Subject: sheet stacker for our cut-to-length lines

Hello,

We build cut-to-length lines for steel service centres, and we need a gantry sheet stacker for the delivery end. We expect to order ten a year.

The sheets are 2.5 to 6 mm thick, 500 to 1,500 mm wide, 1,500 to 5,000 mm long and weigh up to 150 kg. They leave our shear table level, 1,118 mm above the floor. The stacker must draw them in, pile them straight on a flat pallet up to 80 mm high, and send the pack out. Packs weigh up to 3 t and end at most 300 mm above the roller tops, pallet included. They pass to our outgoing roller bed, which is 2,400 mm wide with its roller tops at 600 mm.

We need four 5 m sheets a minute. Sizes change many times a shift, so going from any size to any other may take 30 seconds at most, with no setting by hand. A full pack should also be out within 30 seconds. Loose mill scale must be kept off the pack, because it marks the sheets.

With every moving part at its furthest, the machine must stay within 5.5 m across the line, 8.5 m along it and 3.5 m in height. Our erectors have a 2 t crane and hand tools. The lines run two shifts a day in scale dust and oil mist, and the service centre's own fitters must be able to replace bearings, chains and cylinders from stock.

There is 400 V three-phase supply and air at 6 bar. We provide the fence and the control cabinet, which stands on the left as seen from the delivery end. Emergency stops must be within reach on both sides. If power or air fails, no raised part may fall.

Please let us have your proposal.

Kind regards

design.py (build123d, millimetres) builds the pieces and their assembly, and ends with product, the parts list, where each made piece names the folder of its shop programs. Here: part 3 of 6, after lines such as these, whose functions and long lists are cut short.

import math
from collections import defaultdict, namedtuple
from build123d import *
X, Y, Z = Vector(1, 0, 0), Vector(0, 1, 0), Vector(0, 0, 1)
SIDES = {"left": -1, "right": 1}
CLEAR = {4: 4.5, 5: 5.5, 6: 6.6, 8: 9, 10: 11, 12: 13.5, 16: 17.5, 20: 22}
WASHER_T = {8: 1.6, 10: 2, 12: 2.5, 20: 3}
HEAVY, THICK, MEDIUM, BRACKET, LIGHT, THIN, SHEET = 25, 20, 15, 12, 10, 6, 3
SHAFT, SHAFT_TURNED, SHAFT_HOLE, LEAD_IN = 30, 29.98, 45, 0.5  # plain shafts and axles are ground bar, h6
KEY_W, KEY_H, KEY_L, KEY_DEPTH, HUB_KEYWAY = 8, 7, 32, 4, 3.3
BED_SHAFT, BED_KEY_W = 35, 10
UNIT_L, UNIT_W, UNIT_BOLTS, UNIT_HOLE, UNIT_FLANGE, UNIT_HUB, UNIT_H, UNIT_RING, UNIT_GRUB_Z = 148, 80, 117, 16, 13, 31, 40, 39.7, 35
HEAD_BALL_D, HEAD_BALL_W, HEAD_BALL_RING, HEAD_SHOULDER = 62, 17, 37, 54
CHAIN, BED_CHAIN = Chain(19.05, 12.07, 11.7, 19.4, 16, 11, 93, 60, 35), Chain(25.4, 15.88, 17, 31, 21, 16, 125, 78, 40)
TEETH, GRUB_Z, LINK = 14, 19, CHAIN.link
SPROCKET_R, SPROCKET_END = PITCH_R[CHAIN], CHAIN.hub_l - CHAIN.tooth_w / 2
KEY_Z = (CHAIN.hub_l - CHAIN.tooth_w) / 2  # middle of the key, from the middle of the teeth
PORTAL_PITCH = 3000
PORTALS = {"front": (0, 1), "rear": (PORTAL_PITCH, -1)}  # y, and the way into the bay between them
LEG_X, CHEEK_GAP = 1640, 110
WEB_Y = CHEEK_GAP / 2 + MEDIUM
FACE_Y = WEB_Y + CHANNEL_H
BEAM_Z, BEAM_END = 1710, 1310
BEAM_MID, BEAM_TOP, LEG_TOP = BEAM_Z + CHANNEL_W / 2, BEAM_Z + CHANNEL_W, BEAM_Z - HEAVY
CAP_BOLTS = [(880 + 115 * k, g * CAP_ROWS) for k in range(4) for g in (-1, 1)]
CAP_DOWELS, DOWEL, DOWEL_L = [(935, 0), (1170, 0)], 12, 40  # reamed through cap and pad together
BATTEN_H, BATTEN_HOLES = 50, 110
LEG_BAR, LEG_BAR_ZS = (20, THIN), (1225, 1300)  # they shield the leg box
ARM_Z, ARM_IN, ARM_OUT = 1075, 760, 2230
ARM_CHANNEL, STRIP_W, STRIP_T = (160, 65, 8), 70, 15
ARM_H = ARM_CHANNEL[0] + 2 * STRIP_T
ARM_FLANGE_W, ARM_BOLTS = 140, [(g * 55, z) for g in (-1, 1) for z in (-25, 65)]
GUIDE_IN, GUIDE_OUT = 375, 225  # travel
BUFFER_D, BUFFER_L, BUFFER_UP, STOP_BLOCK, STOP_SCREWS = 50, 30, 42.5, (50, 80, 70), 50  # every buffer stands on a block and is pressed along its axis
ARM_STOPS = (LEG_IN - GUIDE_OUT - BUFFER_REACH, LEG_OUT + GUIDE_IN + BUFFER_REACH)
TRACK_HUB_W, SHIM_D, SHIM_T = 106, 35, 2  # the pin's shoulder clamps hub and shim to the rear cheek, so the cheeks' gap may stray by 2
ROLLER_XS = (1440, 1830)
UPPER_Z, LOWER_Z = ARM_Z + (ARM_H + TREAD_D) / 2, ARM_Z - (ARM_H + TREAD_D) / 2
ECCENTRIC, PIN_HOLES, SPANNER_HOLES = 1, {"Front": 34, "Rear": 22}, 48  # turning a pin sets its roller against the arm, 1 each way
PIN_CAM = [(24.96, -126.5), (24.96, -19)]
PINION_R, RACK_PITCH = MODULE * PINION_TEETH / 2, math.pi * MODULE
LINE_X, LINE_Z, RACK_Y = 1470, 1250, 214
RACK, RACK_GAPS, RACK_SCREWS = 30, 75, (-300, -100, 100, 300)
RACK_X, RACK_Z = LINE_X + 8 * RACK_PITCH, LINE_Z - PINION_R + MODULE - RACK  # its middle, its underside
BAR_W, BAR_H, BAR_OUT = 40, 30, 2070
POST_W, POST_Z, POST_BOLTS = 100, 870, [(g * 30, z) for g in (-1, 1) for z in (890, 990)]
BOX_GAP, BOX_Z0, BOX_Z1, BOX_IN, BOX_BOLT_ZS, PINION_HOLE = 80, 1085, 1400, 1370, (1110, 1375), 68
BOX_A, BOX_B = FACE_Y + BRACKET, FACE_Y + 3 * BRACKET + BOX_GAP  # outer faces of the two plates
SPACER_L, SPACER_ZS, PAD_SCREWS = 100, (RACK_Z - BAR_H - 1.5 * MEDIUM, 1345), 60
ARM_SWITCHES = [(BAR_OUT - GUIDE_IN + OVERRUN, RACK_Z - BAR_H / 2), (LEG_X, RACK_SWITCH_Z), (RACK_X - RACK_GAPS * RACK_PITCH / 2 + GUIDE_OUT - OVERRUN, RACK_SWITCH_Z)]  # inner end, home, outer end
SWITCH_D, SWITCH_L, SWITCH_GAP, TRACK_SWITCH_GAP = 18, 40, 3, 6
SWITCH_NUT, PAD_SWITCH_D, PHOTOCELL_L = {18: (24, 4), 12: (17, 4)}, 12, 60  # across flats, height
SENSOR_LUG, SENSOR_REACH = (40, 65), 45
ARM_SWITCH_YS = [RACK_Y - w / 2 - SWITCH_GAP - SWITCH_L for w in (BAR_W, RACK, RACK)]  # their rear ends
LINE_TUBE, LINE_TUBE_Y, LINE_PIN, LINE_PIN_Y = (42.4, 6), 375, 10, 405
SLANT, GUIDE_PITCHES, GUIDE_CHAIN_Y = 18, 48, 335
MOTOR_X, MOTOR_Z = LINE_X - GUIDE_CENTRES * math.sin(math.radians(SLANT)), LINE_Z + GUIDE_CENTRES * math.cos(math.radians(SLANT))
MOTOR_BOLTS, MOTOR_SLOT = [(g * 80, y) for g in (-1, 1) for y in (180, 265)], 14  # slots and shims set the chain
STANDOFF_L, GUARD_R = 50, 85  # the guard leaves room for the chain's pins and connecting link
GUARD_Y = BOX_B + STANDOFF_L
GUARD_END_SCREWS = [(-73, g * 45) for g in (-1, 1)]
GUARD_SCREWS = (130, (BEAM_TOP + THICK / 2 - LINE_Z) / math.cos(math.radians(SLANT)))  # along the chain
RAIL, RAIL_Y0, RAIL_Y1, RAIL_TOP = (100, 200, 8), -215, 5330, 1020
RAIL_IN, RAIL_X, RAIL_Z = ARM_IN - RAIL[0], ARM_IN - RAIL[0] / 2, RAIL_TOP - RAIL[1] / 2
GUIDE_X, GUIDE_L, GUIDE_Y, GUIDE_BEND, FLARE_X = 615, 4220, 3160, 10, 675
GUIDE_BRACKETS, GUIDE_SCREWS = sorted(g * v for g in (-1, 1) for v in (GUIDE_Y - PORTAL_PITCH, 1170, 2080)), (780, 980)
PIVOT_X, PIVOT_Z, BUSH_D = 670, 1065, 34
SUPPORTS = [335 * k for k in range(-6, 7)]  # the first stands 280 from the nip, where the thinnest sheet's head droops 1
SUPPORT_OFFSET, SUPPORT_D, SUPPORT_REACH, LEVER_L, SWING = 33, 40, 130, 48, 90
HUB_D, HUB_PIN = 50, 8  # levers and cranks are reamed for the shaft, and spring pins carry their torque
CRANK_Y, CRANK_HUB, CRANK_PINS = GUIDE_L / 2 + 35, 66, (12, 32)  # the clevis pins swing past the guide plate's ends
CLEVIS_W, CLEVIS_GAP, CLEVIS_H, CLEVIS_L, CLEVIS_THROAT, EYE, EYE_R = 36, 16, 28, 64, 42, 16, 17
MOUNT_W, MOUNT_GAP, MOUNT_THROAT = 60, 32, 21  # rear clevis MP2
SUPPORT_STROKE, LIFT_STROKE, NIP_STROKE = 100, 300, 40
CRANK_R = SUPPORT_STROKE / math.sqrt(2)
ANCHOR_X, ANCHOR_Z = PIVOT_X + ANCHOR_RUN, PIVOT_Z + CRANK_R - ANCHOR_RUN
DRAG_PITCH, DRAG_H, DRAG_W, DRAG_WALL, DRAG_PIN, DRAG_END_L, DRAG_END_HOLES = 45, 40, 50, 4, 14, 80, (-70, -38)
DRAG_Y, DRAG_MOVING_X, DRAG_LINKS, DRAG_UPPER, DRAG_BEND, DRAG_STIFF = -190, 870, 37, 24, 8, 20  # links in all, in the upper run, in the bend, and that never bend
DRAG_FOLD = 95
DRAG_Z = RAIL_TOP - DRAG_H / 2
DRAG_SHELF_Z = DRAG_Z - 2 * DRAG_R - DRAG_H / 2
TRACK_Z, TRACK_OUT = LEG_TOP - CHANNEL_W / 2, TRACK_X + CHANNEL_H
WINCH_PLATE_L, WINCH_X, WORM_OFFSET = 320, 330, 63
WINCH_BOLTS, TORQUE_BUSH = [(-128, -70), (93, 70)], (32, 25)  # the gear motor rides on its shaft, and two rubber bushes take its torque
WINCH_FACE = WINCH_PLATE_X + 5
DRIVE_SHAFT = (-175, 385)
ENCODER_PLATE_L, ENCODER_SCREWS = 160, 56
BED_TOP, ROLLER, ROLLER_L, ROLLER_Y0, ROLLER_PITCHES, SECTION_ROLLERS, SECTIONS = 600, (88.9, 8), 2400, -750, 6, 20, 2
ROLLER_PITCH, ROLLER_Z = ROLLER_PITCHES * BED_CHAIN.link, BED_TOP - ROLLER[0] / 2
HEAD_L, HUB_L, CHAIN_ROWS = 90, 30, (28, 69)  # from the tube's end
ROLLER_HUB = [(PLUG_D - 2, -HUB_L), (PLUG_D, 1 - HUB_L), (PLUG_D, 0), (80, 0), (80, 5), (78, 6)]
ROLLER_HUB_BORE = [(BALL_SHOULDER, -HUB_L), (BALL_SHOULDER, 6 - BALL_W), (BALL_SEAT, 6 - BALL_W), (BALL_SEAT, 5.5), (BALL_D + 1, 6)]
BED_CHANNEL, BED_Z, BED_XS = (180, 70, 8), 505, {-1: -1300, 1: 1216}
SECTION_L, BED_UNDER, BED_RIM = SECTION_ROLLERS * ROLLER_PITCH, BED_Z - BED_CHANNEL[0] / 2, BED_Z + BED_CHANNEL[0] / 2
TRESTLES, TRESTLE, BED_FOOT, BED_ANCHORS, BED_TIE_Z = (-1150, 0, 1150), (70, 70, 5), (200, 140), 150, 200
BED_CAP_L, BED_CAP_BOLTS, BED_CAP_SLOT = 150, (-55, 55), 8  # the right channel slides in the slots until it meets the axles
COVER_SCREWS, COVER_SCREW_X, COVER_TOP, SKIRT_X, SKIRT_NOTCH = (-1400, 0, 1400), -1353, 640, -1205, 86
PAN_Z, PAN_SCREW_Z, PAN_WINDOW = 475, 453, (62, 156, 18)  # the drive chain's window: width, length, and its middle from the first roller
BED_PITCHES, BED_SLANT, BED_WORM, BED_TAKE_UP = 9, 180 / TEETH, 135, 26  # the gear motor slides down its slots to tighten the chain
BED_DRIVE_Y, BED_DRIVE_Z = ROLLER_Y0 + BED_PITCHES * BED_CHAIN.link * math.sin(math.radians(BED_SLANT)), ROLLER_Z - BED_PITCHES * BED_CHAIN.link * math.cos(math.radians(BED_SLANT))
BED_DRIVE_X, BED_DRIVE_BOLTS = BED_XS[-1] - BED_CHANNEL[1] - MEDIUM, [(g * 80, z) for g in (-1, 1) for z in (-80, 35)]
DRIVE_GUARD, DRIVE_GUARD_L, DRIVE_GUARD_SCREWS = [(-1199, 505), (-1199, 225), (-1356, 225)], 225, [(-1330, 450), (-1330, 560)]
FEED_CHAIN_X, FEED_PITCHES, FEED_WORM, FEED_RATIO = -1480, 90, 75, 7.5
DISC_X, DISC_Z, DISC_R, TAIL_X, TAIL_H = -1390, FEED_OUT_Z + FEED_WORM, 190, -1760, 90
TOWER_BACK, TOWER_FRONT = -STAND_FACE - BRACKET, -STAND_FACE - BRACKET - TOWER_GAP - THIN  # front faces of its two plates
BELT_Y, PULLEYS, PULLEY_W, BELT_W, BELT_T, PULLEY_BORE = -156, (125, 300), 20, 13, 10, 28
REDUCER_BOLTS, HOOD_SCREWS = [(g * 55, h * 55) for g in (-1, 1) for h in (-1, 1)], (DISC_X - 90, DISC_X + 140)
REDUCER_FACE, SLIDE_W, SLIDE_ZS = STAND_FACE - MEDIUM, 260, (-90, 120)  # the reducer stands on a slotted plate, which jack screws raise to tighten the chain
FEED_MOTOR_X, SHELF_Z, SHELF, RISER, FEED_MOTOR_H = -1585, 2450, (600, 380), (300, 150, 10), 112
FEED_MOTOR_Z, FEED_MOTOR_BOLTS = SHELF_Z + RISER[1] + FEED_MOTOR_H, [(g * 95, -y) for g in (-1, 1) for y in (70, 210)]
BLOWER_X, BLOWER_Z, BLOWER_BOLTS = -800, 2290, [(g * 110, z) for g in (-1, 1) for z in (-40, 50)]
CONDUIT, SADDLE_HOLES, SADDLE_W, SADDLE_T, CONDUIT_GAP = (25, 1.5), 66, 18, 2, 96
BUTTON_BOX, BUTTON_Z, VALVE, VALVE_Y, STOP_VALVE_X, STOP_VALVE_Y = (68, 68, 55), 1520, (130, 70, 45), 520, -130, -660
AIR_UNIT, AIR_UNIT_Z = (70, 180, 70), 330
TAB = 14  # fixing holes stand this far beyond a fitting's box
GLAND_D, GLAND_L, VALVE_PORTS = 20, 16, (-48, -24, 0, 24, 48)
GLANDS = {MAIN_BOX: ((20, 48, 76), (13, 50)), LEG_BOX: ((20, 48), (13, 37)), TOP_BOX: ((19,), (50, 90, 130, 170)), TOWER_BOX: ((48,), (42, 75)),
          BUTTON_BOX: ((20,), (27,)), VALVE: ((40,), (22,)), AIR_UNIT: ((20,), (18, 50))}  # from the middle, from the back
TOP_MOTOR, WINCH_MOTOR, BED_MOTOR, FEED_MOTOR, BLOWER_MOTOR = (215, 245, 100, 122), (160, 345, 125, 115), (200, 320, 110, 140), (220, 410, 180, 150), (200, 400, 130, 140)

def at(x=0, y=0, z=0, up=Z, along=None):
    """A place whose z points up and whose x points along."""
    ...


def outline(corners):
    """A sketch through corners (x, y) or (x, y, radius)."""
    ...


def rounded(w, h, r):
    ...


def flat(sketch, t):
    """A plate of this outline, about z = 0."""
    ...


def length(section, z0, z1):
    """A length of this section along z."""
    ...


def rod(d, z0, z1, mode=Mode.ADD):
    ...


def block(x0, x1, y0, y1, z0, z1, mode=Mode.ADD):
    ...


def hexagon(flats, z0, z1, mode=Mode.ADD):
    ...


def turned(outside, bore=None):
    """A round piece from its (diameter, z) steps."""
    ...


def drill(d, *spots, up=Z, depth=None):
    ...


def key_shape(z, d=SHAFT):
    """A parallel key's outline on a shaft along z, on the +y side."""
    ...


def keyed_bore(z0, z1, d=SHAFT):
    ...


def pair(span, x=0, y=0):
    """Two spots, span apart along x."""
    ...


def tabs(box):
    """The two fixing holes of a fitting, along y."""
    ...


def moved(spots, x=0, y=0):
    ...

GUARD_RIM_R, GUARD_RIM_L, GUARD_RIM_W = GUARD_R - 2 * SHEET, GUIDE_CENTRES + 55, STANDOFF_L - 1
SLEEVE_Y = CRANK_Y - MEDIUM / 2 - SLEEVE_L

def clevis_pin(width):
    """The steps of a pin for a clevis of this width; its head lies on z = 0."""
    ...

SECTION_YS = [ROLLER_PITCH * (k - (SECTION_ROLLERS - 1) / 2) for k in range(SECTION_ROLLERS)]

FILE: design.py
def motor(d, long, cowl, box):
    """A finned motor along +z, with its fan cowl at the far end and its terminal box toward +y."""
    with BuildPart() as frame:
        with BuildSketch(Plane.XY.offset(0.12 * d)):
            Circle(0.43 * d)
            with PolarLocations(0.45 * d, 24):
                Rectangle(0.09 * d, 0.025 * d)
        extrude(amount=long - cowl - 0.12 * d)
        turned([(0.75 * d, 0), (0.96 * d, 0.06 * d), (0.96 * d, 0.12 * d)])
        turned([(d, long - cowl), (d, long - 0.1 * d), (0.95 * d, long - 0.04 * d), (0.84 * d, long)])
        with BuildSketch(Plane.XY.offset(long)):
            for k in (0.36, 0.26, 0.16):
                Circle(d * (k + 0.02))
                Circle(d * (k - 0.02), mode=Mode.SUBTRACT)
            with PolarLocations(0, 2, 45, 180):
                Rectangle(d, 0.03 * d, mode=Mode.SUBTRACT)
        extrude(amount=-8, mode=Mode.SUBTRACT)  # air grille
        rod(0.22 * d, long - 10, long + 3)
        with Locations(*[at(0, 0, long - cowl + 12, up=Vector(g, 1).normalized(), along=Z) for g in (-1, 1)]):
            rod(10, -d / 2 - 3, d / 2 + 3)  # cowl screws
        block(-45, 45, 0.3 * d, box, long - cowl - 95, long - cowl - 5)
        block(-48, 48, box - 8, box, long - cowl - 98, long - cowl - 2)
        with Locations(at(0, box - 19, long - cowl - 50, up=X)):
            rod(GLAND_D, -45 - GLAND_L, 45 + GLAND_L)
    return frame.part


def output_shaft(z0, z1, key_z, d=SHAFT):
    rod(d, z0, z1)
    extrude(key_shape(key_z, d), amount=KEY_H)


TOP_MOTOR_H, TOP_MOTOR_D, TOP_GEAR_Y = MOTOR_Z - BEAM_TOP - THICK, TOP_MOTOR[0], 215
TOP_SEAT = at(0, 0, TOP_GEAR_Y, up=-Z, along=-X)

def make_top_motor():
    """Its z is the product's y, and its y points up."""
    with BuildPart() as housing:
        with Locations(TOP_SEAT):
            add(motor(*TOP_MOTOR))
        turned([(TOP_MOTOR_D + 5, TOP_GEAR_Y), (TOP_MOTOR_D + 5, 265), (150, 285), (90, 290), (90, 305)])
        length(outline([(-115, -TOP_MOTOR_H), (115, -TOP_MOTOR_H), (115, 22 - TOP_MOTOR_H), (65, -80), (-65, -80), (-115, 22 - TOP_MOTOR_H)]), 30, 285)
        for pocket in ([(-38, 18), (38, 18), (14, 55), (-14, 55)], [(55, 18), (98, 18), (64, 68), (30, 56)], [(-55, 18), (-30, 56), (-64, 68), (-98, 18)]):
            extrude(outline(moved(pocket, 0, -TOP_MOTOR_H)).moved(Pos(0, 0, 30)), amount=90, dir=Z, mode=Mode.SUBTRACT)
        drill(12, *[(x, -TOP_MOTOR_H, y) for x, y in MOTOR_BOLTS], up=Y, depth=20)
        rod(SHAFT + 0.1, 240, 305, Mode.SUBTRACT)
    return housing.part


def make_top_motor_shaft():
    with BuildPart() as shaft:
        output_shaft(240, GUIDE_CHAIN_Y + SPROCKET_END, GUIDE_CHAIN_Y + KEY_Z)
    return shaft.part


WINCH_MID, WINCH_NECK, WINCH_WHEEL_D = WINCH_X - WINCH_FACE, 125, 70
WINCH_SEAT = at(-WORM_OFFSET, WINCH_NECK, WINCH_MID, up=Y)


def make_winch_motor():
    """The upright worm gear motor: its flange lies on z = 0, its y points up."""
    with BuildPart() as housing:
        length(rounded(275, 200, 15).moved(Pos(-17.5, 0)), 0, BRACKET)
        turned([(120, BRACKET), (100, 55), (150, 70), (150, WINCH_MID + 45), (110, WINCH_MID + 55), (70, WINCH_MID + 62)])
        with Locations(at(-WORM_OFFSET, 0, WINCH_MID, up=Y)):
            rod(88, -95, WINCH_NECK - 25)
            rod(100, -100, -85)
            rod(70, 0, WINCH_NECK)
            rod(130, WINCH_NECK - 14, WINCH_NECK)
        with Locations(WINCH_SEAT):
            add(motor(*WINCH_MOTOR))
            rod(WINCH_MOTOR[0] - 4, 150, WINCH_MOTOR[1] - WINCH_MOTOR[2])  # brake shield
        with Locations(at(-WORM_OFFSET, 40, WINCH_MID, up=-X)):
            rod(22, 0, 52)  # oil plug
        drill(TORQUE_BUSH[0], *WINCH_BOLTS, depth=BRACKET)
        drill(SHAFT_HOLE + 0.1, (0, 0))
        rod(WINCH_WHEEL_D + 0.5, WINCH_MID - 15.05, WINCH_MID + 15.05, Mode.SUBTRACT)
    return housing.part


def make_winch_hub():
    with BuildPart() as hub:
        rod(SHAFT_HOLE, WINCH_MID - 60, WINCH_MID + 60)
        rod(WINCH_WHEEL_D, WINCH_MID - 15, WINCH_MID + 15)
        keyed_bore(0, 2 * WINCH_MID)
    return hub.part


BED_SPROCKET_Z = -ROLLER_L / 2 - CHAIN_ROWS[1] - BED_DRIVE_X
BED_WORM_Z = -200
BED_SEAT = at(130, BED_WORM, BED_WORM_Z, up=X, along=-Z)


def make_bed_motor():
    """Its face lies on z = 0, its y points up and its x along the line."""
    with BuildPart() as housing:
        length(outline([(-115, -120, 50), (115, -120, 50), (115, BED_WORM + 85, 30), (-115, BED_WORM + 85, 30)]), BED_WORM_Z - 90, 0)
        with Locations(at(0, BED_WORM, BED_WORM_Z, up=X)):
            rod(190, -128, -110)
            rod(120, -140, -110)
            rod(160, 110, 130)
        with Locations(BED_SEAT):
            add(motor(*BED_MOTOR))
        rod(70, 0, BED_SPROCKET_Z - 20)  # long bearing neck
        drill(12, *BED_DRIVE_BOLTS, depth=24)
        rod(BED_SHAFT + 0.1, -100, BED_SPROCKET_Z, Mode.SUBTRACT)
    return housing.part


def make_bed_motor_shaft():
    with BuildPart() as shaft:
        output_shaft(-100, BED_SPROCKET_Z + BED_CHAIN.hub_l - BED_CHAIN.tooth_w / 2, BED_SPROCKET_Z + KEY_Z, BED_SHAFT)
    return shaft.part


FEED_MOTOR_Y, FEED_SEAT = TOWER_FRONT - 2, at(0, 0, 0, up=-Z, along=-Y)


def make_feed_motor():
    """IEC 112 on feet; its shaft points along +z, its y points up."""
    with BuildPart() as housing:
        with Locations(FEED_SEAT):
            add(motor(*FEED_MOTOR))
        block(-115, 115, -FEED_MOTOR_H, MEDIUM - FEED_MOTOR_H, -235, -45)
        block(-70, 70, -FEED_MOTOR_H, -60, -225, -55)
        drill(12, *[(x, -FEED_MOTOR_H, z) for x, z in FEED_MOTOR_BOLTS], up=Y, depth=MEDIUM)
        rod(PULLEY_BORE + 0.1, -100, 0, Mode.SUBTRACT)
    return housing.part


def make_feed_motor_shaft():
    with BuildPart() as shaft:
        output_shaft(-100, 60, BELT_Y - FEED_MOTOR_Y + 8, PULLEY_BORE)
    return shaft.part


WORM_D, WORM_TAP = 50, 22
WORM_WHEEL_D = 2 * FEED_WORM - WORM_D - 1
REDUCER_SPROCKET_X = DISC_X - FEED_CHAIN_X


def make_reducer():
    """Its axes are the product's; the worm's axis is y, and crosses the wheel's at y = 0."""
    with BuildPart() as housing:
        block(-70, 70, -REDUCER_FACE, 16 - REDUCER_FACE, -70, 70)
        with Locations(at(0, 0, 0, up=Y)):
            rod(90, -REDUCER_FACE, 95)
        with Locations(at(0, 0, -FEED_WORM, up=-X)):
            rod(160, -55, 55)
            rod(90, -70, 70)
            rod(WORM_WHEEL_D + 0.5, -12.1, 12.1, Mode.SUBTRACT)
            rod(SHAFT + 0.1, -50, 70, Mode.SUBTRACT)
        with Locations(at(0, 0, 0, up=Y)):
            rod(WORM_D + 2, -30.1, 30.1, Mode.SUBTRACT)
            rod(PULLEY_BORE + 0.1, -REDUCER_FACE, 70, Mode.SUBTRACT)
        drill(10, *[(x, -REDUCER_FACE, z) for x, z in REDUCER_BOLTS], up=Y, depth=16)
    return housing.part


def make_reducer_worm():
    with BuildPart() as worm:
        output_shaft(BELT_Y - PULLEY_W / 2, 69, BELT_Y + 10, PULLEY_BORE)
        rod(WORM_D, -30, 30)
        drill(10, (0, 0, BELT_Y - PULLEY_W / 2), up=-Z, depth=WORM_TAP)
    return worm.part


def make_reducer_wheel():
    with BuildPart() as wheel:
        output_shaft(-49, REDUCER_SPROCKET_X + SPROCKET_END, REDUCER_SPROCKET_X + KEY_Z)
        rod(WORM_WHEEL_D, -12, 12)
    return wheel.part


def make_pulley(d):
    """For one SPA belt."""
    w, top, floor = PULLEY_W / 2, d + 6, d + 6 - 2 * BELT_T
    with BuildPart() as pulley:
        turned([(top, -w), (top, -BELT_W / 2 - 0.1), (floor, -3.6), (floor, 3.6), (top, BELT_W / 2 + 0.1), (top, w), (55, w), (55, 3 * w)])
        keyed_bore(-w, 3 * w, PULLEY_BORE)
        drill(6, (0, 30, 2 * w), up=Y, depth=30)
    return pulley.part


BELT_RUN = Vector(DISC_X - FEED_MOTOR_X, 0, DISC_Z - FEED_MOTOR_Z)


def make_belt():
    """The small pulley is at the origin, the large one along x."""
    centres, (small, large) = BELT_RUN.length, [d / 2 + 3 for d in PULLEYS]
    sin = (large - small) / centres
    cos = math.sqrt(1 - sin * sin)
    with BuildPart() as belt:
        with BuildLine() as path:
            for g in (-1, 1):
                Line((-small * sin, g * small * cos), (centres - large * sin, g * large * cos))
            ThreePointArc((-small * sin, small * cos), (-small, 0), (-small * sin, -small * cos))
            ThreePointArc((centres - large * sin, large * cos), (centres + large, 0), (centres - large * sin, -large * cos))
        with BuildSketch(Plane.XZ):
            Polygon((-small, -BELT_W / 2), (BELT_T - small, -3.5), (BELT_T - small, 3.5), (-small, BELT_W / 2), align=None)
        sweep(path=path.wire(), is_frenet=False)
    return belt.part


BLOWER_AXIS = (-200, -105)  # y, z
BLOWER_SEAT, BLOWER_OUTLET = at(-150, *BLOWER_AXIS, up=X, along=Y), at(-205, *BLOWER_AXIS, up=-Z) * Pos(0, 0, 180)


def make_blower():
    """Its axes are the product's; its foot lies on y = 0."""
    y, z = BLOWER_AXIS
    with BuildPart() as blower:
        block(-130, 130, -LIGHT, 0, -160, 70)
        block(-80, 80, y + 60, 0, z - 50, z + 50)
        with Locations(BLOWER_SEAT):
            add(motor(*BLOWER_MOTOR))
            rod(290, -110, 0)
            rod(180, -125, 0)
        with Locations(BLOWER_OUTLET):
            rod(50, -180, 0)
        with Locations(BLOWER_OUTLET * Pos(0, 0, -18) * Rot(90, 0, 0)):
            rod(34, 0, 70)  # relief valve
        drill(CLEAR[10], *[(x, 0, v) for x, v in BLOWER_BOLTS], up=Y, depth=LIGHT)
    return blower.part


def make_buffer():
    with BuildPart() as buffer:
        turned([(10, -10), (10, 0), (BUFFER_D, 0), (BUFFER_D, BUFFER_L - 2), (BUFFER_D - 4, BUFFER_L)])
    return buffer.part


DRAG_LEVELS = {"Outer": DRAG_W / 2 - DRAG_WALL, "Inner": DRAG_W / 2 - 2 * DRAG_WALL - 0.1}  # inner faces of the side plates


def make_chain_link(kind):
    """A link of the energy chain, from the pin at the origin along x. The lugs that limit its bend lie inside the plates"""
    face, waist = DRAG_LEVELS[kind], DRAG_H / 2 - 5
    with BuildSketch() as plate:
        Polygon(*[(x, g * y) for g in (-1, 1) for x, y in ((0, DRAG_H / 2 - 1), (DRAG_PITCH / 2, waist), (DRAG_PITCH, DRAG_H / 2 - 1))[::-g]], align=None)
        with Locations((0, 0), (DRAG_PITCH, 0)):
            Circle(DRAG_H / 2)
            Circle(DRAG_PIN / 2 + 0.03, mode=Mode.SUBTRACT)
    with BuildPart() as link:
        for g in (-1, 1):
            length(plate.sketch, *sorted((g * face, g * (face + DRAG_WALL))))
            block(DRAG_PITCH / 2 - 2, DRAG_PITCH / 2 + 2, *sorted((g * (waist - 2.5), g * (waist - 0.5))), -face, face)  # cross bar
    return link.part


def make_link_pins():
    with BuildPart() as pins:
        for g in (-1, 1):
            rod(DRAG_PIN, *sorted((g * DRAG_LEVELS["Inner"], g * (DRAG_W / 2 + 0.5))))
    return pins.part


def make_chain_end():
    """It lies against the shelf with its +y face, and has its pin at the origin."""
    face, r = DRAG_LEVELS["Inner"], DRAG_H / 2
    with BuildPart() as end:
        flat(outline([(-DRAG_END_L, r), (-DRAG_END_L, 0), (-30, -r), (r, -r, r - 1), (r, r, r - 1)]), 2 * (face + DRAG_WALL))
        block(-DRAG_END_L, r, -r, r - 6, -face, face, Mode.SUBTRACT)
        block(DRAG_END_HOLES[1] + 10, r, -r, r, -face, face, Mode.SUBTRACT)
        drill(DRAG_PIN + 0.06, (0, 0))
        drill(6, *[(x, r, 0) for x in DRAG_END_HOLES], up=Y, depth=6)
    return end.part


def make_saddle():
    """The conduit runs along y. It is drawn screwed down; when free, its feet stand 0.5 off the face."""
    r, end = CONDUIT[0] / 2, SADDLE_HOLES / 2 + 9
    with BuildPart() as saddle:
        with BuildSketch(Plane.XZ):
            Rectangle(2 * end, SADDLE_T, align=(Align.CENTER, Align.MIN))
            for size, mode in ((r + SADDLE_T, Mode.ADD), (r, Mode.SUBTRACT)):
                Rectangle(2 * size, r, align=(Align.CENTER, Align.MIN), mode=mode)
                with Locations((0, r)):
                    Circle(size, mode=mode)
            Rectangle(2 * end, r, align=(Align.CENTER, Align.MAX), mode=Mode.SUBTRACT)
        extrude(amount=SADDLE_W / 2, both=True)
        drill(CLEAR[6], *pair(SADDLE_HOLES))
    return saddle.part


def casing(box):
    """A fitting's box on z = 0, with its lid, its glands and its two fixing tabs."""
    w, h, depth = box
    length(rounded(w - 2, h - 2, 5), 0, depth)
    length(rounded(w, h, 6), depth - 10, depth)
    length(rounded(18, h + 2 * TAB + 20, 6), 0, 4)
    with Locations(*[at(g * x, 0, z, up=Y) for g in (-1, 1) for x in GLANDS[box][0] for z in GLANDS[box][1]]):
        rod(GLAND_D, -h / 2 - GLAND_L, h / 2 + GLAND_L)
    drill(CLEAR[6], *tabs(box))


def make_box(box):
    with BuildPart() as case:
        casing(box)
        with GridLocations(box[0] - 16, box[1] - 16, 2, 2):
            with Locations((0, 0, box[2])):
                Hole(4, 2)  # lid screws
    return case.part


def make_stop_button():
    top = BUTTON_BOX[2]
    with BuildPart() as button:
        turned([(24, top), (24, top + 14), (40, top + 16), (40, top + 24), (30, top + 30)])
    return button.part


def make_valve(coils=(-1, 1)):
    w, h, depth = VALVE
    with BuildPart() as valve:
        casing(VALVE)
        for g in coils:
            block(*sorted((g * (w / 2 - 2), g * (w / 2 + 35))), -15, 15, 8, depth - 5)  # coils
        with Locations(*[(x, 0) for x in VALVE_PORTS]):
            rod(16, depth, depth + 14)  # push-in fittings
    return valve.part


def make_air_unit():
    w, h, depth = AIR_UNIT
    with BuildPart() as unit:
        casing(AIR_UNIT)
        with Locations((0, 30)):
            rod(45, depth, depth + 18)  # gauge
    return unit.part


def make_switch(d=SWITCH_D, long=SWITCH_L):
    """Its cable leaves at the origin, and it looks along -z."""
    with BuildPart() as switch:
        turned([(d - 1, -long), (d, 0.5 - long), (d, 0)])
    return switch.part


ENCODER_SOCKET = at(45, 0, 32, up=X)


def make_encoder():
    with BuildPart() as encoder:
        rod(ENCODER_SCREWS + 2, 0, 50)
        with Locations(ENCODER_SOCKET):
            rod(14, -30, 0)
        length(rounded(24, ENCODER_SCREWS + 2 * TAB + 20, 6), 0, 4)
        drill(CLEAR[6], *tabs((0, ENCODER_SCREWS)))
    return encoder.part


def make_encoder_magnet():
    with BuildPart() as magnet:
        rod(8, -10, 0)
        hexagon(17, 0, TRACK_OUT + LIGHT + DRIVE_SHAFT[0] - 2)
    return magnet.part


# ---------------------------------------------------------------- where each copy goes, what holds it, and in which order

places, bodies = defaultdict(list), defaultdict(list, frame=[])
joins, joints, couples, loops, stops, drives, springs, mounted, tools = ([] for _ in range(9))


def way_of(place, way=Z):
    """A piece's own direction, in the product."""
    return (place * Pos(way)).position - place.position


def xyz(vector):
    return [round(v, 4) for v in vector]


class Bench:
    """The steps that build the product, or a group that is built aside."""

    def __init__(self, name, body="frame"):
        self.name, self.body, self.steps = name, body, []

    def step(self, parts, way=None, travel=60, **words):
        """Puts parts (piece, place, body) in one step; they come along the first one's z unless a way is given."""
        names = []
        for piece, place, body in parts:
            places[piece].append(place)
            names.append(f"{piece}-{len(places[piece])}")
            bodies[body or self.body].append(names[-1])
        move = {} if {"path", "in_place"} & set(words) else {"from": xyz(way if way is not None else way_of(parts[0][1])), "travel": travel}
        self.steps.append({"put": names, **move, **words})
        return names

    def put(self, piece, place, way=None, travel=60, body=None, weld=(), press=(), **words):
        name, = self.step([(piece, place, body)], way, travel, **words)
        joins.extend([name, other, kind] for kind, others in (("weld", weld), ("press", press)) for other in others)
        return name

    def screws(self, piece, place, spots, z=0, body=None, travel=60, **words):
        return self.step([(piece, place * Pos(u, v, z), body) for u, v in spots], travel=travel, **words)

    def bolts(self, piece, place, spots, z=0, body=None, **words):
        """Screws or nuts, each on its washer."""
        size = piece.split()[-1].partition("x")[0]
        self.screws(f"Washer {size}", place, spots, z, body, **words)
        self.screws(piece, place, spots, z + WASHER_T[int(size[1:])], body, **words)

    def add(self, group, way=Z, travel=300, **words):
        move = words if "path" in words else {"from": xyz(way), "travel": travel, **words}
        self.steps += [{"group": group.name, "steps": group.steps}, {"put": ["@" + group.name], **move}]


def joint(kind, name, on, point, axis, span=None, **words):
    joints.append({"name": name, "type": kind, "on": on, "moves": name, "at": xyz(point), "axis": xyz(axis), **({"range": span} if span else {}), **words})
    return name


def across(side, y, z=0):
    """For a plate that is drawn in (x, z) for the right side."""
    return at(0, y, z, up=Y * -side, along=X * side)


def beside(x, y=0, z=0):
    """For a plate that is drawn in (y, z)."""
    return at(x, y, z, up=X, along=Y)


def level(side, y, z):
    """For a plate that is drawn in (x, y) for the right side."""
    return at(0, y, z, up=Z * side, along=X * side)


def fit_bearing(bench, place, shaft_body, way=None):
    return bench.step([("Bearing housing", place, None), ("Bearing insert", place, shaft_body)], way, 150)


def bolt_bearing(bench, place, body=None, screw="Bolt M12x30", **way):
    bench.bolts(screw, place, pair(UNIT_BOLTS), UNIT_FLANGE, body, **way)


def fit_buffer(bench, place, web, screw, body=None):
    """A block on a web, with a buffer along its x."""
    bench.put("Stop block", place, travel=100, body=body)
    bench.screws(screw, place * Rot(180, 0, 0), [(0, v) for v, _ in pair(STOP_SCREWS)], web, body, 100)
    return bench.put("Buffer", place * at(STOP_BLOCK[0] / 2, 0, BUFFER_UP, up=X), travel=20, body=body)


def lock_bearing(bench, place, shaft_body):
    bench.put("Set screw M6x6", place * at(0, SHAFT / 2 + 6, UNIT_GRUB_Z, up=Y), body=shaft_body, travel=20)


def lock_sprocket(bench, place, body, bore=SHAFT):
    bench.put("Set screw M6x12", place * at(0, bore / 2 + KEY_H - KEY_DEPTH + 12, GRUB_Z, up=Y), body=body, travel=20)


def fit_sprocket(bench, place, body, key=False):
    if key:
        bench.put("Key", place * Pos(0, 0, KEY_Z), way_of(place, Y), 20, body)
    name = bench.put("Sprocket", place, travel=120, body=body)
    lock_sprocket(bench, place, body)
    return name


def fit_chain(bench, piece, *where):
    """A chain is laid round its sprockets and closed by a connecting link; "wound" stands for that"""
    return bench.step([(piece, place, None) for place in where], in_place="wound")


def fit_ball_bearing(bench, place, way, inner_body, outer_body, kind="Bearing"):
    return bench.step([(f"{kind} inner ring", place, inner_body), (f"{kind} outer ring", place, outer_body)], way, 120)


def fit_box(bench, piece, place, box, body=None, extra=(), **way):
    name = bench.step([(p, place, body) for p in (piece, *extra)], travel=100, **way)[0]
    bench.screws("Cap screw M6x12", place, tabs(box), 4, body)
    return name


def fit_sensor(bench, piece, lug, looks):
    """A sensor in the lug at this place, locked by a nut on its cable's side."""
    place = lug * at(0, SENSOR_REACH, 0, up=-looks)
    bench.put(piece, place * Pos(0, 0, PHOTOCELL_L / 2))
    bench.put("Switch nut", place * Pos(0, 0, LIGHT / 2))


def fit_cylinder(bench, name, kind, stroke, on, worked, rear, front, axis, span, way, pins_from):
    """An air cylinder between a pin on one body and a pin on the body that it works."""
    run = (front - rear).normalized()
    barrel = joint("hinge", f"{name} barrel", on, rear, axis, [-20, 20])  # the loop lets it rock by 5 degrees at most
    piston = joint("slide", f"{name} piston", barrel, front, run, span)
    loops.append({"between": [piston, worked], "at": xyz(front), "axis": xyz(axis)})
    ports = axis.cross(run)
    parts = bench.step([(f"{kind} cylinder", at(*rear, up=run, along=ports), barrel), (f"{kind} piston rod", at(*front, up=run, along=ports), piston)], way, 200)
    stops.extend({"joint": piston, "at": end, "between": parts} for end in span)
    for pin, width, point, body in (("Anchor pin", MOUNT_W, rear, barrel), ("Clevis pin", CLEVIS_W, front, piston)):
        head = at(*(point + pins_from * (width / 2)), up=pins_from, along=run)
        bench.put(pin, head, body=body, travel=width + 10)
        bench.put("E-clip", head * Pos(0, 0, clevis_pin(width)[3][1] + 0.025) * Rot(0, 0, -90), pins_from.cross(run), 30, body)
    return parts


def link_headings(travel=0):
    """How far each link of an energy chain is turned from the upper run when its guide has moved in by this much."""
    upper = DRAG_UPPER + travel / 2 / DRAG_PITCH
    return [min(max(k + 1 - upper, 0), DRAG_BEND) * 180 / DRAG_BEND for k in range(DRAG_LINKS)]


def guides_at(travel):
    """Both guides at this travel, with their energy chains rolled along; the three hinges that aren't named close each chain."""
    turns = [now - drawn for now, drawn in zip(link_headings(travel), link_headings())]
    links = {f"link {k + 1}": turns[k] - turns[k - 1] for k in range(DRAG_STIFF + 1, DRAG_LINKS - 1) if k != DRAG_UPPER + DRAG_BEND // 2}
    return {f"{word} {name}": value for word in SIDES for name, value in {"guide": travel, **links}.items()}


chain_ways = defaultdict(list)


def fit_energy_chain(site, word, guide):
    """From the rail's front end out along the arm, round, and back to the leg."""
    s = SIDES[word]
    upper = pin = at(s * DRAG_MOVING_X, DRAG_Y, DRAG_Z, up=Y * -s, along=X * s)
    parts, body, before = [("Chain end", upper, guide)], guide, 0
    for k, heading in enumerate(link_headings()):
        pin *= Rot(0, 0, before - heading)
        if k >= DRAG_STIFF:
            body = joint("hinge", f"{word} link {k + 1}", body, pin.position, Y * s, [before - heading - DRAG_FOLD, before - heading + DRAG_FOLD], limp=True)
        parts += [("Inner link" if k % 2 else "Outer link", pin, body), ("Link pins", pin, body)]
        chain_ways[word].append((body, pin.position))
        pin, before = pin * Pos(DRAG_PITCH, 0), heading
    lower = pin * Rot(0, 180, 0)
    loops.append({"between": [body, "frame"], "at": xyz(pin.position), "axis": xyz(Y)})
    site.step([*parts, ("Chain end", lower, None), ("Link pins", lower, None)], -Y, 150)
    for end, body in ((upper, guide), (lower, None)):
        site.screws("Cap screw M6x16", end * at(0, DRAG_H / 2, 0, up=Y), [(u, 0) for u in DRAG_END_HOLES], LIGHT, body)


def build_conveyor(site):
    """Two sections of rollers, linked by chain loops on the left."""
    middles, right_sides = [ROLLER_Y0 - SECTION_YS[0] + n * SECTION_L for n in range(SECTIONS)], []

    def bolt_side(s, y0):
        site.bolts("Bolt M8x20", at(BED_XS[s] + s * TRESTLE[0] / 2, y0, BED_UNDER - LIGHT, up=-Z), [(0, y + v) for y in TRESTLES for v in BED_CAP_BOLTS])

    for n, y0 in enumerate(middles):
        for y in (y0 + v for v in TRESTLES):
            trestle = Bench(f"trestle at {y:.0f}")
            tie = trestle.put("Bed tie", at(0, y, BED_TIE_Z, up=X))
            for s, x in BED_XS.items():
                x += s * TRESTLE[0] / 2
                leg = trestle.put("Bed leg", at(x, y, 0), X * s, weld=[tie])
                mounted.append(trestle.put("Bed foot", at(x, y, BRACKET / 2), -Z, weld=[leg]))
                trestle.put("Bed cap", at(x, y, BED_UNDER - LIGHT / 2), weld=[leg])
            if not places["Sensor lug"]:
                lug = at(0, y + TRESTLE[0] / 2, BED_TIE_Z)
                trestle.put("Sensor lug", lug, Y, weld=[tie])
                fit_sensor(trestle, "Photocell", lug, Z)
            site.add(trestle)
        side = Bench(f"conveyor side {n + 1}")
        web = side.put("Left bed channel", at(BED_XS[-1], y0, BED_Z, up=Y, along=-Z))
        if n == 0:
            side.put("Bed drive plate", beside(BED_DRIVE_X + MEDIUM / 2, BED_DRIVE_Y, BED_DRIVE_Z), -X, weld=[web])
            side.put("Bed end plate", across(1, y0 - SECTION_L / 2 + 1 - THIN / 2), weld=[web])
            side.put("Axle cradle", beside(BED_XS[-1] + THIN / 2, ROLLER_Y0, ROLLER_Z), weld=[web])
        if n == SECTIONS - 1:
            side.put("Bed rear plate", across(1, y0 + SECTION_L / 2 - 1 + THIN / 2), Y, weld=[web])
        side.put("Chain pan" if n else "Front chain pan", across(1, y0), X, 200)
        side.screws("Cap screw M6x10", beside(BED_XS[-1], y0, PAN_SCREW_Z), [(u, 0) for u in COVER_SCREWS], SHEET)
        site.add(side)
        bolt_side(-1, y0)
        right_sides.append(site.put("Right bed channel", at(BED_XS[1], y0, BED_Z, up=Y, along=Z), Z, 300))

    heads, names = [], ["conveyor"] + [f"roller {k + 1}" for k in range(1, SECTIONS * SECTION_ROLLERS)]
    for k, name in enumerate(names):
        y = ROLLER_Y0 + k * ROLLER_PITCH
        roller = Bench(f"roller unit {k + 1}", joint("hinge", name, "frame", (0, y, ROLLER_Z), X))
        left, right = at(-ROLLER_L / 2, y, ROLLER_Z, up=-X), at(ROLLER_L / 2, y, ROLLER_Z, up=X)
        tube = roller.put("Roller tube", at(0, y, ROLLER_Z, up=X))
        heads.append(roller.put("Sprocket head", left, weld=[tube]))
        hub = roller.put("Roller hub", right, weld=[tube])
        near = fit_ball_bearing(roller, left * Pos(0, 0, HEAD_L - HEAD_BALL_W), -X, "frame", name, "Head bearing")
        axle = roller.put("Roller axle", at(0, y, ROLLER_Z, up=X), X, 2600, "frame")
        far = fit_ball_bearing(roller, right * Pos(0, 0, ROLLER_HUB_BORE[1][1]), X, "frame", name)
        joins.extend([[near[1], heads[-1], "press"], [far[1], hub, "press"]])
        joins.extend([ring[0], axle, "press"] for ring in (near, far))  # only a push fit: the spacers hold the inner rings from outside, and the balls from inside
        for end, z in ((left, HEAD_L), (right, ROLLER_HUB[-1][1])):
            roller.put("Axle spacer", end * Pos(0, 0, z), body="frame")
        site.add(roller, Z, 200, aside={right_sides[k // SECTION_ROLLERS]: [BED_CAP_SLOT / 2, 0, 0]})
    for s, x in BED_XS.items():
        site.screws("Bolt M12x25", at(x + s * BED_CHANNEL[2], 0, ROLLER_Z, up=X * s), [(ROLLER_Y0 + k * ROLLER_PITCH, 0) for k in range(len(names))])
    for y0 in middles:
        bolt_side(1, y0)
    for row, offset in enumerate(CHAIN_ROWS):
        firsts = range(row, len(names) - 1, 2)
        chains = fit_chain(site, "Roller chain loop", *[beside(-ROLLER_L / 2 - offset, ROLLER_Y0 + k * ROLLER_PITCH, ROLLER_Z) for k in firsts])
        couples.extend({"follows": names[k + 1], "drive": names[k], "between": [heads[k + 1], heads[k]], "belt": chain} for k, chain in zip(firsts, chains))

    # The drive chain is drawn on the sprockets' seats; the gear motor's shaft stands turned to suit it.
    shaft = joint("hinge", "conveyor motor", "frame", (BED_DRIVE_X, BED_DRIVE_Y, BED_DRIVE_Z), X)
    run = Vector(0, ROLLER_Y0 - BED_DRIVE_Y, ROLLER_Z - BED_DRIVE_Z).normalized()
    face = at(BED_DRIVE_X, BED_DRIVE_Y, BED_DRIVE_Z, up=X, along=run)
    gear_motor = site.step([("Conveyor gear motor", beside(*face.position), None), ("Conveyor motor shaft", face, shaft)], -X, 200)
    site.bolts("Bolt M12x40", beside(*face.position), BED_DRIVE_BOLTS, MEDIUM)
    sprocket = site.put("Drive sprocket", face * Pos(0, 0, BED_SPROCKET_Z), travel=120, body=shaft)
    lock_sprocket(site, face * Pos(0, 0, BED_SPROCKET_Z), shaft, BED_SHAFT)
    chain, = fit_chain(site, "Conveyor drive chain", face * Pos(0, 0, BED_SPROCKET_Z))
    couples.append({"follows": shaft, "drive": "conveyor", "between": [sprocket, heads[0]], "belt": chain})
    # 1440 rpm / 22 gives 0.3 m/s. A pack of 3 t takes 210 N m; the inverter is set to 260: 4.6 kN and 22 MPa in the chains' joints, and 7.1 kN on the first 6305, which bears 11.6.
    # The ratings are the gear motor's own
    drives.append({"joint": "conveyor", "by": gear_motor, "rated": 520, "peak": 800, "speed": 390, "brake": True})
    guard, front = Bench("drive guard unit"), ROLLER_Y0 - ROLLER_PITCH / 2 + 1 - THIN
    plate = guard.put("Drive guard face", across(1, front - SHEET / 2))
    wall = guard.put("Drive guard", across(1, front + DRIVE_GUARD_L / 2), Y, weld=[plate])
    guard.put("Drive guard back", across(1, front + DRIVE_GUARD_L + SHEET / 2), Y, weld=[wall])
    site.add(guard, path=[[170, 0, 0], [0, -400, 0]])
    site.screws("Cap screw M6x10", across(1, front), DRIVE_GUARD_SCREWS, SHEET)
    for y0 in middles:
        site.put("Chain cover", across(1, y0), Z)
        site.screws("Cap screw M6x12", at(COVER_SCREW_X, y0, BED_RIM + SHEET), [(0, v) for v in COVER_SCREWS])


def build_leg(site, portal, word):
    """Two channels back to back on a foot, with a cheek on each web; the arm runs between the cheeks."""
    (y0, bay), s = PORTALS[portal], SIDES[word]
    leg = Bench(f"{portal} {word} leg")
    foot = leg.put("Foot plate", at(s * LEG_X, y0, HEAVY / 2))
    mounted.append(foot)
    channels, cheeks = {}, []
    for g, which in ((-1, "Front"), (1, "Rear")):
        half = Bench(f"{leg.name} half {g}")
        channels[g] = half.put(f"{which} leg channel", at(s * LEG_X, y0 + g * WEB_Y, 0, along=X * g))
        cheeks.append(half.put(f"{which} cheek", across(s, y0 + g * (WEB_Y - MEDIUM / 2)), Y * -g, weld=[channels[g]]))
        leg.add(half, Y * g, 200)
        joins.append([channels[g], foot, "weld"])
    cap = leg.put("Leg cap", level(s, y0, LEG_TOP + HEAVY / 2), Z, weld=[*channels.values(), *cheeks])
    knee = [leg.put("Knee side", across(s, y0 + g * (FACE_Y - LIGHT / 2)), Z, weld=[cap]) for g in (-1, 1)]
    leg.put("Knee roof", across(s, y0), Z, 200, weld=knee)
    for g in (-1, 1):
        piece = "Conduit plate" if (portal, s, g) == ("front", -1, -1) else "Face plate"
        leg.put(piece, across(s, y0 + g * (FACE_Y + LIGHT / 2)), Y * g, weld=[channels[g], cap])
    for z in BOX_BOLT_ZS:
        leg.put("Batten", at(s * LEG_X, y0 + bay * (FACE_Y + BRACKET / 2), z, up=Y * bay), weld=[channels[bay]])
    if portal == "front":
        batten = leg.put("Batten", at(s * LEG_X, -FACE_Y - BRACKET / 2, DRAG_SHELF_Z - LIGHT - BATTEN_H / 2, up=-Y), weld=[channels[-1]])
        leg.put("Lower shelf", level(s, 0, DRAG_SHELF_Z - LIGHT / 2), Z, weld=[batten])
    if (portal, s) == ("front", 1):
        for z in LEG_BAR_ZS:
            leg.put("Leg bar", at(LEG_X, -FACE_Y - THIN / 2, z, up=-Y), weld=[channels[-1]])
    fit_leg(leg, portal, s)
    site.add(leg, X * s, 1000)

    rollers = []
    for x in ROLLER_XS:
        for z, pin in ((LOWER_Z, "Lower roller pin"), (UPPER_Z, "Upper roller pin")):
            place = at(s * x, y0, z, up=-Y)
            name = joint("hinge", f"{portal} {word} track roller {len(rollers) + 1}", "frame", place.position, Y)
            way = X * (s if x > LEG_X else -s)
            site.put("Shim ring", place * Pos(0, 0, -CHEEK_GAP / 2), way, 200)
            rollers.append((name, site.step([("Track roller hub", place, None), ("Track roller", place, name)], way, 200)[1], z))
            site.put(pin, at(s * (x - ECCENTRIC), y0 - TRACK_HUB_W / 2 + PIN_CAM[1][1], z, up=-Y, along=X * s), travel=300)
            site.put("Nut M20", at(s * (x - ECCENTRIC), y0 + WEB_Y, z, up=Y))
    return cap, rollers, cheeks[1]


def build_crossbeam(site, portal, caps):
    y0 = PORTALS[portal][0]
    beam = Bench(f"{portal} crossbeam")
    channels = [beam.put("Front beam channel" if portal == "front" else "Beam channel", at(0, y0 - WEB_Y, BEAM_MID, up=X, along=Z))]
    pads = [beam.put("Beam pad", level(s, y0, BEAM_Z + HEAVY / 2), Y, weld=channels) for s in SIDES.values()]
    middle = beam.put("Hanger pad", at(0, y0, BEAM_Z + HEAVY / 2), Y, weld=channels)
    channels.append(beam.put("Beam channel", at(0, y0 + WEB_Y, BEAM_MID, up=X, along=-Z), Y, weld=[*pads, middle]))
    for s in SIDES.values():
        beam.put("Beam end", beside(s * (BEAM_END - MEDIUM / 2), y0, BEAM_MID), X * s, weld=channels)
        if portal == "front":
            beam.put("Motor base", level(s, y0, BEAM_TOP + THICK / 2), Z, weld=channels)
    for s, cap in zip(SIDES.values(), caps):
        for x, y in CAP_DOWELS:
            site.put("Dowel", at(s * x, y0 + y, BEAM_Z - DOWEL_L / 2), press=[cap])
    site.add(beam, Z, 400)
    for s in SIDES.values():
        site.screws("Bolt M20x50", at(0, y0, LEG_TOP, up=-Z, along=X * s), CAP_BOLTS)


def build_pinion_box(word, portal, guide, line):
    """The pinion's two bearings, the rack on its bar, and the switches that watch it."""
    (y0, bay), s = PORTALS[portal], SIDES[word]
    box, rise = Bench(f"{portal} {word} pinion box"), Vector(-s * math.sin(math.radians(SLANT)), 0, math.cos(math.radians(SLANT)))
    inner = box.put("Inner box plate", across(s, y0 + bay * (BOX_A + BRACKET / 2)))
    spacers = [box.put("Box spacer", at(s * LINE_X, y0 + bay * RACK_Y, z), Y * bay, weld=[inner]) for z in SPACER_ZS]
    box.put("Outer box plate", across(s, y0 + bay * (BOX_B - BRACKET / 2)), Y * bay, weld=spacers)
    box.put("Rack pad", at(s * LINE_X, y0 + bay * RACK_Y, SPACER_ZS[0] + MEDIUM), X * -s, 150)
    box.screws("Cap screw M8x25", at(s * LINE_X, y0 + bay * RACK_Y, SPACER_ZS[0] - MEDIUM / 2, up=-Z), pair(PAD_SCREWS))

    rack_bar = Bench(f"{portal} {word} rack", guide)
    place = at(0, y0 + bay * RACK_Y, RACK_Z, along=X * s)
    bar = rack_bar.put("Rack bar", place)
    rack_bar.put("Rack post", beside(s * (ARM_IN + THICK / 2), y0 + bay * RACK_Y), X * -s, weld=[bar])
    rack = rack_bar.put("Rack", place * Pos(RACK_X, 0, 0))
    rack_bar.screws("Countersunk screw M8x40", place * at(RACK_X, 0, -BAR_H, up=-Z), [(u, 0) for u in RACK_SCREWS])
    box.add(rack_bar, X * -s, 800)

    pinion = box.put("Pinion shaft", at(s * LINE_X, y0 + bay * RACK_Y, LINE_Z, up=Y * bay, along=rise), travel=200, body=line)
    for y, g in ((BOX_A, -bay), (BOX_B, bay)):
        seat = at(s * LINE_X, y0 + bay * y, LINE_Z, up=Y * g, along=Z * (-s * g))
        fit_bearing(box, seat, line)
        bolt_bearing(box, seat)
        lock_bearing(box, seat, line)
    if portal == "front":
        box.step([("Rack switch", at(s * x, y, z, up=-Y), None) for (x, z), y in zip(ARM_SWITCHES, ARM_SWITCH_YS)])
        box.step([("Switch nut", at(s * x, BOX_A, z, up=-Y), None) for x, z in ARM_SWITCHES])
    return box, rack, pinion, rise

def build_line_shaft(site, word):
    """The line shaft of one side with both its racks; it is lowered in before the crossbeams go on."""
    s = SIDES[word]
    guide = joint("slide", f"{word} guide", "frame", (s * ARM_IN, 0, ARM_Z), X * -s, [-GUIDE_OUT, GUIDE_IN])
    line = joint("hinge", f"{word} line shaft", "frame", (s * LINE_X, 0, LINE_Z), Y)
    train, rack, pinion, rise = build_pinion_box(word, "front", guide, line)
    foot, lower = at(s * LINE_X, 0, LINE_Z, up=Y, along=rise), (GUARD_SCREWS[0], 0)
    train.screws("Standoff", foot, [lower], BOX_B)
    train.put("Guard plate", foot * Pos(0, 0, GUARD_Y + SHEET / 2), travel=150)
    train.screws("Standoff", foot, [lower], GUARD_Y + SHEET)
    wheel = fit_sprocket(train, foot * Pos(0, 0, GUIDE_CHAIN_Y), line, key=True)
    tube = train.put("Line shaft", foot, travel=100, body=line)
    rear_box, _, rear_pinion, _ = build_pinion_box(word, "rear", guide, line)
    train.add(rear_box, Y, 100)
    for y, other in ((LINE_PIN_Y, pinion), (PORTAL_PITCH - LINE_PIN_Y, rear_pinion)):
        train.put("Line pin", foot * at(0, 0, y, up=Y), body=line, press=[tube, other])
    site.add(train, path=[[-s * 900, 0, 0], [0, 0, 1200]])
    for y0, bay in PORTALS.values():
        site.step([("Bolt M12x25", at(s * x, y0 + bay * (BOX_A + BRACKET), z, up=Y * bay), None) for z in BOX_BOLT_ZS for x, _ in pair(BATTEN_HOLES, LEG_X)])
    couples.append({"follows": line, "drive": guide, "ratio": s * 180 / math.pi / PINION_R, "between": [pinion, rack]})
    return guide, line, wheel, rise


def build_top_drive(site, word, guide, line, wheel, rise):
    """The gear motor on the front crossbeam, and its chain down to the line shaft."""
    s = SIDES[word]
    shaft = joint("hinge", f"{word} top motor", "frame", (s * MOTOR_X, 0, MOTOR_Z), Y)
    foot, head = at(s * LINE_X, 0, LINE_Z, up=Y, along=rise), at(s * MOTOR_X, 0, MOTOR_Z, up=Y, along=rise)
    lower, upper = [(u, 0) for u in GUARD_SCREWS]
    site.screws("Standoff", foot, [upper], GUARD_Y + SHEET)
    gear_motor = site.step([("Top gear motor", at(s * MOTOR_X, 0, MOTOR_Z, up=Y, along=-X), None), ("Top motor shaft", head, shaft)], -Y, 300)
    site.bolts("Bolt M12x40", at(s * MOTOR_X, 0, BEAM_TOP, up=-Z, along=-X), MOTOR_BOLTS)
    driver = fit_sprocket(site, head * Pos(0, 0, GUIDE_CHAIN_Y), shaft)
    chain, = fit_chain(site, "Guide chain", foot * Pos(0, 0, GUIDE_CHAIN_Y))
    site.put("Guard end", foot * at(0, 0, GUARD_Y + SHEET, up=-Y, along=X), -rise)
    site.screws("Cap screw M6x12", foot, GUARD_END_SCREWS, GUARD_Y + 2 * SHEET)
    site.screws("Nut M6", foot * Rot(180, 0, 0), GUARD_END_SCREWS, -GUARD_Y, path=[[0, -8, 0], xyz(rise * -100)])
    guard, back = Bench(f"{word} chain guard"), GUARD_Y + SHEET + STANDOFF_L
    cover = guard.put("Guard cover", foot * Pos(0, 0, back + SHEET / 2))
    guard.put("Guard rim", head * Pos(0, 0, back - GUARD_RIM_W / 2), -Y, weld=[cover])
    site.add(guard, rise, 1200)
    site.screws("Cap screw M8x16", foot, [lower, upper], back + SHEET)
    couples.append({"follows": shaft, "drive": line, "between": [driver, wheel], "belt": chain})
    # 1400 rpm / 43 on pinions of 60 gives 100 mm/s, and 0.55 kW gives 4.3 kN.
    drives.append({"joint": guide, "by": gear_motor, "rated": 4000, "peak": 6500, "speed": 100, "brake": True})


def build_arm(site, portal, word, guide, rollers):
    y0, s = PORTALS[portal][0], SIDES[word]
    arm = Bench(f"{portal} {word} arm", guide)
    place = at(0, y0, ARM_Z, up=X * s, along=Z * s)
    web = arm.put("Arm channel", place * Pos(0, -ARM_CHANNEL[1] / 2, 0))
    strips = {z: arm.put("Running strip", place * Pos(s * g * (ARM_H - STRIP_T) / 2, 0, 0), Z * g, weld=[web]) for z, g in ((LOWER_Z, -1), (UPPER_Z, 1))}
    arm.put("Arm flange", beside(s * (ARM_IN + THICK / 2), y0, ARM_Z), X * -s, weld=[web, *strips.values()])
    arm.put("Arm end", beside(s * (ARM_OUT - MEDIUM / 2), y0, ARM_Z), X * s, weld=[web, *strips.values()])
    inner, outer = [at(s * x, y0 + ARM_CHANNEL[1] / 2, ARM_Z, up=Y, along=X * (s * g)) for x, g in zip(ARM_STOPS, (1, -1))]
    buffers = [fit_buffer(arm, inner, ARM_CHANNEL[2], "Countersunk screw M10x20", guide)]
    site.add(arm, X * -s, 900)
    buffers.append(fit_buffer(site, outer, ARM_CHANNEL[2], "Countersunk screw M10x20", guide))
    couples.extend({"follows": name, "drive": guide, "between": [roller, strips[z]], "friction": True} for name, roller, z in rollers)
    return buffers


def build_rail(site, word, guide):
    """The side rail with its guide plate and its row of swinging support rollers."""
    s = SIDES[word]
    side = Bench(f"{word} side rail", guide)
    rail = side.put(f"{word.title()} rail", at(s * RAIL_X, 0, RAIL_Z, up=Y, along=X * s))
    for y, g in ((RAIL_Y0 + THIN / 2, -1), (RAIL_Y1 - THIN / 2, 1)):
        side.put("Rail cap", at(s * RAIL_X, y, RAIL_Z, up=-Y), Y * g, weld=[rail])
    uprights = [side.put("Upright", beside(s * (ARM_IN - THICK / 2), y0), Z, weld=[rail]) for y0, _ in PORTALS.values()]
    side.put("Upright gusset", across(s, 0), X * -s, weld=[rail, uprights[0]])
    side.put("Upper shelf", level(s, DRAG_Y, RAIL_TOP + LIGHT / 2), Z, weld=[rail])
    brackets = [side.put("Guide bracket", across(s, GUIDE_Y + v), X * -s, weld=[rail] + uprights[1:] * (GUIDE_Y + v == PORTAL_PITCH)) for v in GUIDE_BRACKETS]
    for y in (GUIDE_Y - CRANK_Y, GUIDE_Y + CRANK_Y):
        side.put("Anchor eye", at(s * ANCHOR_X, y, ANCHOR_Z, up=Y), Z, weld=[side.put("Cylinder bracket", across(s, y), X * s, weld=[rail])])
    for v, bracket in zip(GUIDE_BRACKETS, brackets):
        side.put("Support bush", at(s * PIVOT_X, GUIDE_Y + v, PIVOT_Z, up=Y), press=[bracket])

    pivot = Vector(s * PIVOT_X, GUIDE_Y, PIVOT_Z)
    supports = joint("hinge", f"{word} supports", guide, pivot, Y * s, [0, SWING])
    axis = at(*pivot, up=Y * -s, along=X * s)
    shaft, hubs = side.put("Support shaft", axis, Y, 2 * CRANK_Y + 100, supports), []
    for n, v in enumerate(SUPPORTS[::-1]):  # each lever is threaded on as the shaft goes in
        place = Pos(0, v, 0) * axis
        lever = Bench(f"{word} support {n + 1}", supports)
        hubs.append((lever.put("Support lever", place), v))
        stud = place * at(-SUPPORT_OFFSET, -HUB_D / 2, 0, up=-Y)
        name = joint("hinge", f"{word} support roller {n + 1}", supports, stud.position, Z)
        roller = lever.step([("Support stud", stud, None), ("Support roller", stud, name)])[1]
        side.add(lever, X * -s, 100, aside={shaft: [0, CRANK_Y + v + 50, 0]})
        if v == 0:
            tools.append({"on": roller, "at": xyz(pivot + Vector(-s * SUPPORT_OFFSET, 0, -90)), "payload_kg": 75})  # half a sheet lies on the whole row, not on one roller
    for g in (-1, 1):
        crank = Bench(f"{word} crank {g}", supports)
        sleeve = crank.put("Support sleeve", at(*(pivot + Y * (g * SLEEVE_Y)), up=Y * g))
        crank.put("Support crank", Pos(0, g * CRANK_Y, 0) * axis, Y * g, weld=[sleeve])
        side.add(crank, Y * g, 100)
        hubs += [(sleeve, g * (SLEEVE_Y + v)) for v in CRANK_PINS]
    pins = side.screws("Hub pin", at(*pivot), [(0, v) for _, v in hubs], body=supports)
    joins.extend([pin, other, "press"] for pin, (hub, _) in zip(pins, hubs) for other in (hub, shaft))
    cylinders = []
    for end, g in (("front", -1), ("rear", 1)):
        y = GUIDE_Y + g * CRANK_Y
        rear, front = Vector(s * ANCHOR_X, y, ANCHOR_Z), Vector(s * PIVOT_X, y, PIVOT_Z + CRANK_R)
        cylinders += fit_cylinder(side, f"{word} {end}", "Support", SUPPORT_STROKE, guide, supports, rear, front, Y * s, [-SUPPORT_STROKE, 0], Vector(s, 0, 1).normalized(), Y * g)
    drives.append({"joint": supports, "by": cylinders[:2], "rated": 165, "peak": 220, "speed": 225, "brake": True})
    side.put("Guide plate", across(s, GUIDE_Y), X * -s, 100)
    side.step([("Countersunk screw M6x20", at(s * GUIDE_X, GUIDE_Y + v, z, up=X * -s), None) for v in GUIDE_BRACKETS for z in GUIDE_SCREWS])
    fit_box(side, "Valve", at(s * ARM_IN, VALVE_Y, RAIL_Z, up=X * s), VALVE)
    site.add(side, path=[[-s * 500, 0, 0], [0, -6000, 0]])
    for y0, bay in PORTALS.values():
        for g in (-1, 1):
            site.step([("Bolt M12x40", at(s * (ARM_IN + THICK), y0 + u, ARM_Z + v, up=X * s), guide) for u, v in ARM_BOLTS if u * g > 0], path=[[s * 60, 0, 0], [0, g * 110, 0], [0, 0, 1200]])
        site.step([("Bolt M8x30", at(s * (ARM_IN + THICK), y0 + bay * RACK_Y + u, z, up=X * s), guide) for u, z in POST_BOLTS])
    fit_energy_chain(site, word, guide)
